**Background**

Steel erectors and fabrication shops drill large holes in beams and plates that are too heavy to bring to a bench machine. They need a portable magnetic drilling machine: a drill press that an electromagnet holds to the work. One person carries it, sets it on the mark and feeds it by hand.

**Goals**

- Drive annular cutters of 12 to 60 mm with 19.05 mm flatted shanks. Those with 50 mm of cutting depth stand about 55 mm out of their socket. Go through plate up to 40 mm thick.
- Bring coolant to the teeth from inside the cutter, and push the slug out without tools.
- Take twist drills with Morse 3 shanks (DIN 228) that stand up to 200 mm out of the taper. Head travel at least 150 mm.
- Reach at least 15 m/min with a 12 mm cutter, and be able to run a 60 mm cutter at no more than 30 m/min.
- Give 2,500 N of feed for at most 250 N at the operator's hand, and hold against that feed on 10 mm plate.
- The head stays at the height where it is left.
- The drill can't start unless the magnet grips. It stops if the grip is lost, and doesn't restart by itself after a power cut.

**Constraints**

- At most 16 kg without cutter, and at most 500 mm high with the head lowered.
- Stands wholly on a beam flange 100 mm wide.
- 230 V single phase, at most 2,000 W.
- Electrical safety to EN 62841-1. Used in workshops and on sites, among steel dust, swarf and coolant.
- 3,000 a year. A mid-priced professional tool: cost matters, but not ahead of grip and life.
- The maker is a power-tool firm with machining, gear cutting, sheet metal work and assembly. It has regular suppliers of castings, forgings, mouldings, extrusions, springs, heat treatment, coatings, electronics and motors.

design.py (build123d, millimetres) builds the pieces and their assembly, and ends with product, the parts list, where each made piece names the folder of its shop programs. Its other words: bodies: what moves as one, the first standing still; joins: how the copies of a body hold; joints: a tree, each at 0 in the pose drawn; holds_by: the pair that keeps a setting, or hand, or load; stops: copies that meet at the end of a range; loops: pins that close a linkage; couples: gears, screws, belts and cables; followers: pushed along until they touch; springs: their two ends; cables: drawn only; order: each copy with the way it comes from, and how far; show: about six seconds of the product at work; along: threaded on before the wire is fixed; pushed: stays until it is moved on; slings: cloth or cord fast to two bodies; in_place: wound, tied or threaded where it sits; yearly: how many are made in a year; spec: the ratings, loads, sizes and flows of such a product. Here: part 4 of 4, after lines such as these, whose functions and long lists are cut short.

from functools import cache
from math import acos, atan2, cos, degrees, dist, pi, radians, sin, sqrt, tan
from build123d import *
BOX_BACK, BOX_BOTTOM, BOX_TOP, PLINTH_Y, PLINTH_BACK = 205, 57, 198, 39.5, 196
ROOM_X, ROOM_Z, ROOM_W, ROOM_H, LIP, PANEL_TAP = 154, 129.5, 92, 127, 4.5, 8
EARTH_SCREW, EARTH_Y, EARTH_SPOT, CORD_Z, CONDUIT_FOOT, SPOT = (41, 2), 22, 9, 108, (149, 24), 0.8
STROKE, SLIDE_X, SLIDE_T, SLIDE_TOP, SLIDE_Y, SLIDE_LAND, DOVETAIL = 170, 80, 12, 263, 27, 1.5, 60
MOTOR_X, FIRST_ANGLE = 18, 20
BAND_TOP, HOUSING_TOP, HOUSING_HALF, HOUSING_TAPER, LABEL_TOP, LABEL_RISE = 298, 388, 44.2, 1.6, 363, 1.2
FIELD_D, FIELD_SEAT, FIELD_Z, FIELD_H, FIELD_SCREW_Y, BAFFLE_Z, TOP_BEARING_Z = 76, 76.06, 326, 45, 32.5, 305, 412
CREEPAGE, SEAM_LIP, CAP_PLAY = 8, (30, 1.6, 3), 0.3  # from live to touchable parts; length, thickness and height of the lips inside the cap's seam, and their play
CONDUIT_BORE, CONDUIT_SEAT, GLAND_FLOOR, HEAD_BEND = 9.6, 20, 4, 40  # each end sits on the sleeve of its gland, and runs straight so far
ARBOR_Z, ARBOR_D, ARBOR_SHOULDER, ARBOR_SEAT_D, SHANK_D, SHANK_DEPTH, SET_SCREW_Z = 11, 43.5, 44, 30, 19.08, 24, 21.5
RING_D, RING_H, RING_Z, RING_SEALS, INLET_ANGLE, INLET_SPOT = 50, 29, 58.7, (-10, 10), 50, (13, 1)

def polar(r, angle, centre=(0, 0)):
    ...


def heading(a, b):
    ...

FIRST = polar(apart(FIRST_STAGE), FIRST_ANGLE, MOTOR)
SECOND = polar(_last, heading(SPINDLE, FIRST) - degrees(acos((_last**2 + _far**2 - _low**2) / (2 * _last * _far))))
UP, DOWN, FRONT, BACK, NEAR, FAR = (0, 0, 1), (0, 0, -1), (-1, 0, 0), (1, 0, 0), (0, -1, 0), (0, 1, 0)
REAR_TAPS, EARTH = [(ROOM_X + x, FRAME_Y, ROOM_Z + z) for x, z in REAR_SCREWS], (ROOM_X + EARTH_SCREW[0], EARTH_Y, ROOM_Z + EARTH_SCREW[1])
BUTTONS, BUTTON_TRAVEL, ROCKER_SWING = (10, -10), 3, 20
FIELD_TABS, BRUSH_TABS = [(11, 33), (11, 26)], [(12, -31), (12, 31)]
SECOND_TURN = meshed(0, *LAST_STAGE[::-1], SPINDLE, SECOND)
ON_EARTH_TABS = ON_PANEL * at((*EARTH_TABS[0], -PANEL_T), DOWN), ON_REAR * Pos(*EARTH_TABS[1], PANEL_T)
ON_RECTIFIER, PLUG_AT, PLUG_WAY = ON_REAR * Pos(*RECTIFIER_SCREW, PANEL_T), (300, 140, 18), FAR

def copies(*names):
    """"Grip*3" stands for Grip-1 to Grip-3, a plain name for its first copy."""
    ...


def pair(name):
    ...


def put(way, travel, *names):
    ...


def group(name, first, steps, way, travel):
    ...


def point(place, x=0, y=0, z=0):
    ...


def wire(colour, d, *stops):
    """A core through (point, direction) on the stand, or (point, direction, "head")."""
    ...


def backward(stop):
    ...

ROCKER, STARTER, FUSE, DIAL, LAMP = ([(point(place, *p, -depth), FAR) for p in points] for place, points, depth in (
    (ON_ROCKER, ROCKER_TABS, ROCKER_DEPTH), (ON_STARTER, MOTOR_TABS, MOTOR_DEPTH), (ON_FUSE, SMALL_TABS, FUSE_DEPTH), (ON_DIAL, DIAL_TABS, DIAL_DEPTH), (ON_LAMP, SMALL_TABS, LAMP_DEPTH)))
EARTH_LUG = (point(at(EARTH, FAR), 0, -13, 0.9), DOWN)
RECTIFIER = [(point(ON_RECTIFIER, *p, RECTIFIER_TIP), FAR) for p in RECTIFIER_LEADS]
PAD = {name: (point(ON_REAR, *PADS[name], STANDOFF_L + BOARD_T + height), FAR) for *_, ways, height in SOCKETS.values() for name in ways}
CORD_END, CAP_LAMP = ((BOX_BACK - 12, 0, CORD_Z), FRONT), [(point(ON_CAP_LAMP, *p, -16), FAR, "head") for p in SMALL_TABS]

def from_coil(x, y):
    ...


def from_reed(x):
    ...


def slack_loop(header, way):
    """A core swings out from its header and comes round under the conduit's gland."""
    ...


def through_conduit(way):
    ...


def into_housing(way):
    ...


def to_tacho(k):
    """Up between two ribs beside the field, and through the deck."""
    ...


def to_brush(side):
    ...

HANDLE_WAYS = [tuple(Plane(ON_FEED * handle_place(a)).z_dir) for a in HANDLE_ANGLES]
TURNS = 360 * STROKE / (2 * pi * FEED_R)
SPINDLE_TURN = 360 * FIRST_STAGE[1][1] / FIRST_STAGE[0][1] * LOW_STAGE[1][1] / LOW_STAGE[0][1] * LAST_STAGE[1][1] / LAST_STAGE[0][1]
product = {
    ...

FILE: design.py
    "cables": [
        {"d": 9, "finish": "black rubber", "through": [["stand", PLUG_AT, NEAR], ["stand", (268, 36, 55), (-0.5, -0.7, 0.5)], ["stand", (BOX_BACK + 24, 0, CORD_Z), FRONT], ["stand", *CORD_END]]},
        wire("green", 3, CORD_END, backward(EARTH_LUG)),
        wire("green", 2.5, EARTH_LUG, ((ROOM_X, 8, ROOM_Z - 8), FRONT), (point(ON_EARTH_TABS[0], z=12), NEAR)),
        wire("green", 2.5, EARTH_LUG, ((EARTH[0] - 14, 10, ROOM_Z + 20), UP), (point(ON_EARTH_TABS[1], z=12), FAR)),
        *[wire(colour, 3, start, backward(end)) for colour, start, end in (
            ("brown", CORD_END, ROCKER[0]), ("blue", CORD_END, ROCKER[1]), ("brown", ROCKER[2], STARTER[0]), ("blue", ROCKER[3], STARTER[1]))],
        *[wire("brown", 2, start, backward(end)) for start, end in ((ROCKER[2], FUSE[0]), (STARTER[4], LAMP[0]))],
        *[wire(colour, d, start, PAD[end]) for colour, d, start, end in (
            ("brown", 2, FUSE[1], "live"), ("blue", 2, ROCKER[3], "neutral"), ("brown", 3, STARTER[2], "motor L"), ("blue", 3, STARTER[3], "motor N"),
            ("brown", 2, STARTER[4], "hold"), ("blue", 1.4, LAMP[1], "lamp N"), *[("grey", 1.4, tab, f"dial {k}") for k, tab in enumerate(DIAL, 1)])],
        wire("brown", 2, backward(PAD["magnet L"]), RECTIFIER[0]), wire("blue", 2, backward(PAD["magnet N"]), RECTIFIER[1]),
        *[wire(colour, 1.6, *from_coil(x, y), end) for x in (-4.5, 4.5) for colour, y, end in (("red", 4, RECTIFIER[2]), ("black", 0, RECTIFIER[3]))],
        *[wire("white", 1.4, *from_reed(x), PAD[end]) for x, end in ((-1, "reed 1"), (1, "reed 2"))],
        *[wire(colour, d, *slack_loop(start, way), *through_conduit(way)) for way, (colour, d, start) in enumerate((
            ("black", 3, "field 1"), ("black", 3, "field 2"), ("white", 1.4, "tacho 1"), ("white", 1.4, "tacho 2")))],
        *[wire("black", 2.5, *into_housing(k), ((MOTOR_X + x, y, FIELD_Z - 6), UP, "head")) for k, (x, y) in enumerate(FIELD_TABS)],
        *[wire("white", 1.4, *into_housing(2 + k), *to_tacho(k)) for k in (0, 1)],
        *[wire("black", 2, *to_brush(side)) for side in (-1, 1)],
        wire("red", 1.2, CAP_LAMP[0], ((MOTOR_X, -21, HOUSING_TOP + 16), DOWN, "head")),
        wire("red", 1.2, CAP_LAMP[1], ((MOTOR_X - 26, 0, HOUSING_TOP + 30), FAR, "head"), ((MOTOR_X, 24, HOUSING_TOP + 16), DOWN, "head")),
    ],
    "order": [
        {"put": copies("Magnet body")}, put(DOWN, 35, "Magnet coil*2"), put(UP, 45, "Reed sensor"), {"put": copies("Potting"), "in_place": "poured"},
        *group("frame", "Frame", [put(DOWN, 20, "Grommet")], UP, 10), *[{"put": copies(name), "path": [(0, 0, 12), (0, 80, 0)]} for name in ("Frame washer*4", "Frame lock washer*4")],
        {"put": copies("Frame bolt*4"), "path": [(0, 0, 35), (0, 80, 0)]},
        put(FRONT, 20, "Fixed rail", "Gib rail"), put(FRONT, 30, "Rail screw*4"), put(BACK, 30, "Rail top screw*2"), put(NEAR, 15, "Feed bush"),
        *group("head", "Gear casing", [
            put(UP, 20, "Plate dowel"),
            *group("spindle", "Spindle", [put(UP, 115, *pair("Nose"))], DOWN, 180), put(UP, 100, "Spindle seal"), put(UP, 100, *pair("Spindle")),
            put(UP, 100, "Needle bearing"), put(UP, 80, "Thrust washer"),
            {"put": copies("Spindle key"), "path": [(6, 0, 0), (0, 0, 80)]}, put(UP, 80, "Spindle gear"), put(UP, 70, "Spindle circlip"),
            *group("gear set", "Pinion shaft", [
                put((*polar(1, SECOND_TURN), 0), 10, "Long key"),
                *group("double gear", "Low wheel", [put(UP, 10, "High wheel"), put(FAR, 30, "Fork")], UP, 70), put(UP, 15, "Thrust washer-2"),
                *group("first shaft", "First shaft", [put(UP, 25, "First wheel"), put(UP, 15, "Thrust washer-3"), put(DOWN, 10, *pair("First"))], (*polar(1, heading(SECOND, FIRST)), 0), 35)], UP, 90),
            put(UP, 90, "Shift rod"),
            put(FAR, 15, "Selector O-ring"),  # laid on the floor of the bore, so that it is squeezed only behind the snap ring's groove
            *group("selector", "Selector pin", [put(FAR, 30, "Selector knob"),  # the knob is moulded round its pin
                                                put(NEAR, 30, "Detent spring"), put(NEAR, 20, "Detent ball")], FAR, 25),
            put(FAR, 15, "Selector snap ring"),  # the gears are greased before the plate goes on
            # The armature takes its top bearing on the bench. A tube through the seal backs the lower bearing's inner ring while the armature is pressed in;
            # the sleeve follows, and its upper lead-in opens the seal's lip
            *group("gear plate", "Gear plate", [put(DOWN, 15, "Needle bearing-2", "Needle bearing-3"), put(UP, 20, "Armature seal"), put(UP, 20, *pair("Fan")),
                                                put(UP, 10, "Plate circlip"), put(DOWN, 10, "Plate O-ring"),
                                                *group("armature", "Armature", [put(UP, 20, *pair("Top")), put(UP, 20, "Bearing sleeve")], UP, 50), put(DOWN, 30, "Seal sleeve")], UP, 25),
            put(UP, 10, "Tacho magnet"),
            *group("motor housing", "Motor housing", [put(DOWN, 110, "Field"), put(DOWN, 55, "Baffle"), put(DOWN, 110, "Field screw*2")], UP, 155),
            put(UP, 10, "Tacho coil"), put(UP, 15, "Tacho screw*2"), put(FAR, 15, "Terminal strip"), put(FAR, 20, "Strip screw*2"),
            put(DOWN, 40, "Housing screw*4"),
            *[{"put": [f"Brush holder-{k}"], "path": [(0, 0, SEAM_LIP[2] + 0.5), (0, y, 0)]} for k, y in ((1, 35), (2, -35))], put(UP, 40, "Brush screw*4"),
            *group("motor cap", "Motor cap", [put(NEAR, 20, "Brush lamp")], UP, 40), put(UP, 50, "Cap screw*4"),
            put(BACK, 15, "Stop pin", "Slide pin"), put(BACK, 25, "Slide"), put(BACK, 25, "Slide screw*6"), *group("rack", "Rack", [put(FRONT, 12, "Rack pin")], BACK, 15),
            put(BACK, 20, "Rack top screw"), put(FRONT, 20, "Rack washer"), put(FRONT, 35, "Rack foot screw"),
            *group("arbor", "Arbor", [
                put(DOWN, 140, "Ejector spring"), put(DOWN, 75, "Plunger"), put(DOWN, 35, "Valve seat"), put(DOWN, 35, "Valve washer"), put(DOWN, 35, "Valve circlip"),
                put(FRONT, 15, "Cutter screw-1"), put(NEAR, 15, "Cutter screw-2"),
                *group("coolant ring", "Coolant ring", [put(DOWN, 10, "Coolant O-ring-1"), put(UP, 10, "Coolant O-ring-2"), put(BACK, 12, "Stop rod"),
                                                        put((*polar(1, INLET_ANGLE), 0), 10, "Coolant fitting")], UP, 130),
                put(UP, 105, "Arbor circlip")], DOWN, 130)], UP, 260),
        put(UP, 55, "Stop block"), put(BACK, 20, "Stop screw*2"), put(FAR, 10, "Gib screw, thread lock*4"),
        put(NEAR, 95, "Feed shaft"), put(FAR, 15, "Wave washer"), put(FAR, 15, *pair("Feed")), put(FAR, 10, "End disc"), put(FAR, 20, "End screw, thread lock"),
        *group("cable box", "Cable box", [put(UP, 15, "Conduit gland-2")], FAR, 12), put(UP, 12, "Conduit gland-1"), put(UP, CONDUIT_SEAT + 5, "Conduit"),
        put(FAR, 30, "Box screw*4"),  # once the conduit's cores are in the terminal strip
        put(BACK, 12, "Cord gland"), put(UP, 40, "Plug"), put(FAR, 25, "Earth washer"), put(FAR, 25, "Earth terminal"), put(FAR, 30, "Earth screw"),
        *group("rear panel", "Rear panel", [put(FAR, 12, "Standoff*4"), put(NEAR, 10, "Earth tab-2"), put(NEAR, 12, "Triac"), put(FAR, 10, "Triac screw"), put(NEAR, 10, "Triac nut, thread lock"),
                                            put(NEAR, 12, "Rectifier"), put(FAR, 15, "Rectifier screw"), put(NEAR, 12, "Rectifier nut, thread lock"),
                                            put(NEAR, 10, "Control board"), put(NEAR, 12, "Board screw*4")], FAR, 50),
        *group("front panel", "Front panel", [
            put(FAR, 10, "Earth tab-1"), put(NEAR, 30, "Magnet switch", "Rocker"), put(NEAR, 45, "Motor switch", "Start button", "Stop button"), put(NEAR, 40, "Fuse holder"), put(FAR, 45, "Fuse holder nut"),
            put(NEAR, 20, "Magnet lamp"), put(FAR, 20, "Potentiometer", "Dial shaft"), put(NEAR, 20, "Dial nut"),
            *group("speed knob", "Knob hub", [put(NEAR, 20, "Speed knob")], NEAR, 20),  # the knob is moulded round its hub
            put(BACK, 10, "Knob screw")], NEAR, 50),
        put(NEAR, 12, "Panel screw, thread lock*4"), put(FAR, 12, *copies("Panel screw, thread lock*8")[4:]),
        *[step for k, way in enumerate(HANDLE_WAYS, 1) for step in (
            {"group": f"handle {k}", "steps": [{"put": [f"Handle rod-{k}"]}, put(way, 130, f"Grip-{k}")]}, put(way, 15, f"@handle {k}"))],  # each grip is moulded round its rod
    ],
    "show": [
        {"move": {"feed": TURNS, "magnet switch": -ROCKER_SWING, "dial": 120}, "light": True, "seconds": 1.5},
        {"move": {"start button": BUTTON_TRAVEL}, "seconds": 0.3},
        {"move": {"start button": 0, "feed": 0, "armature": 2 * SPINDLE_TURN}, "seconds": 2.5, "steady": True},
    ],
    "spec": {"volts": 230, "watts": 1700, "grams": 14200, "rpm": 16000,
             "flows": [{"of": "water", "bar": 0.1, "in": (*polar(RING_D / 2 + 2, INLET_ANGLE), RING_Z), "out": (0, 0, ARBOR_Z + SHANK_DEPTH - 3), "open": {"plunger": 10}, "shut": {"plunger": 0}, "bore": 1.5}],
             "work": [{"drive": "feed", "by": "arm", "out": "lift", "travel": STROKE, "newtons": 2500}]},
}
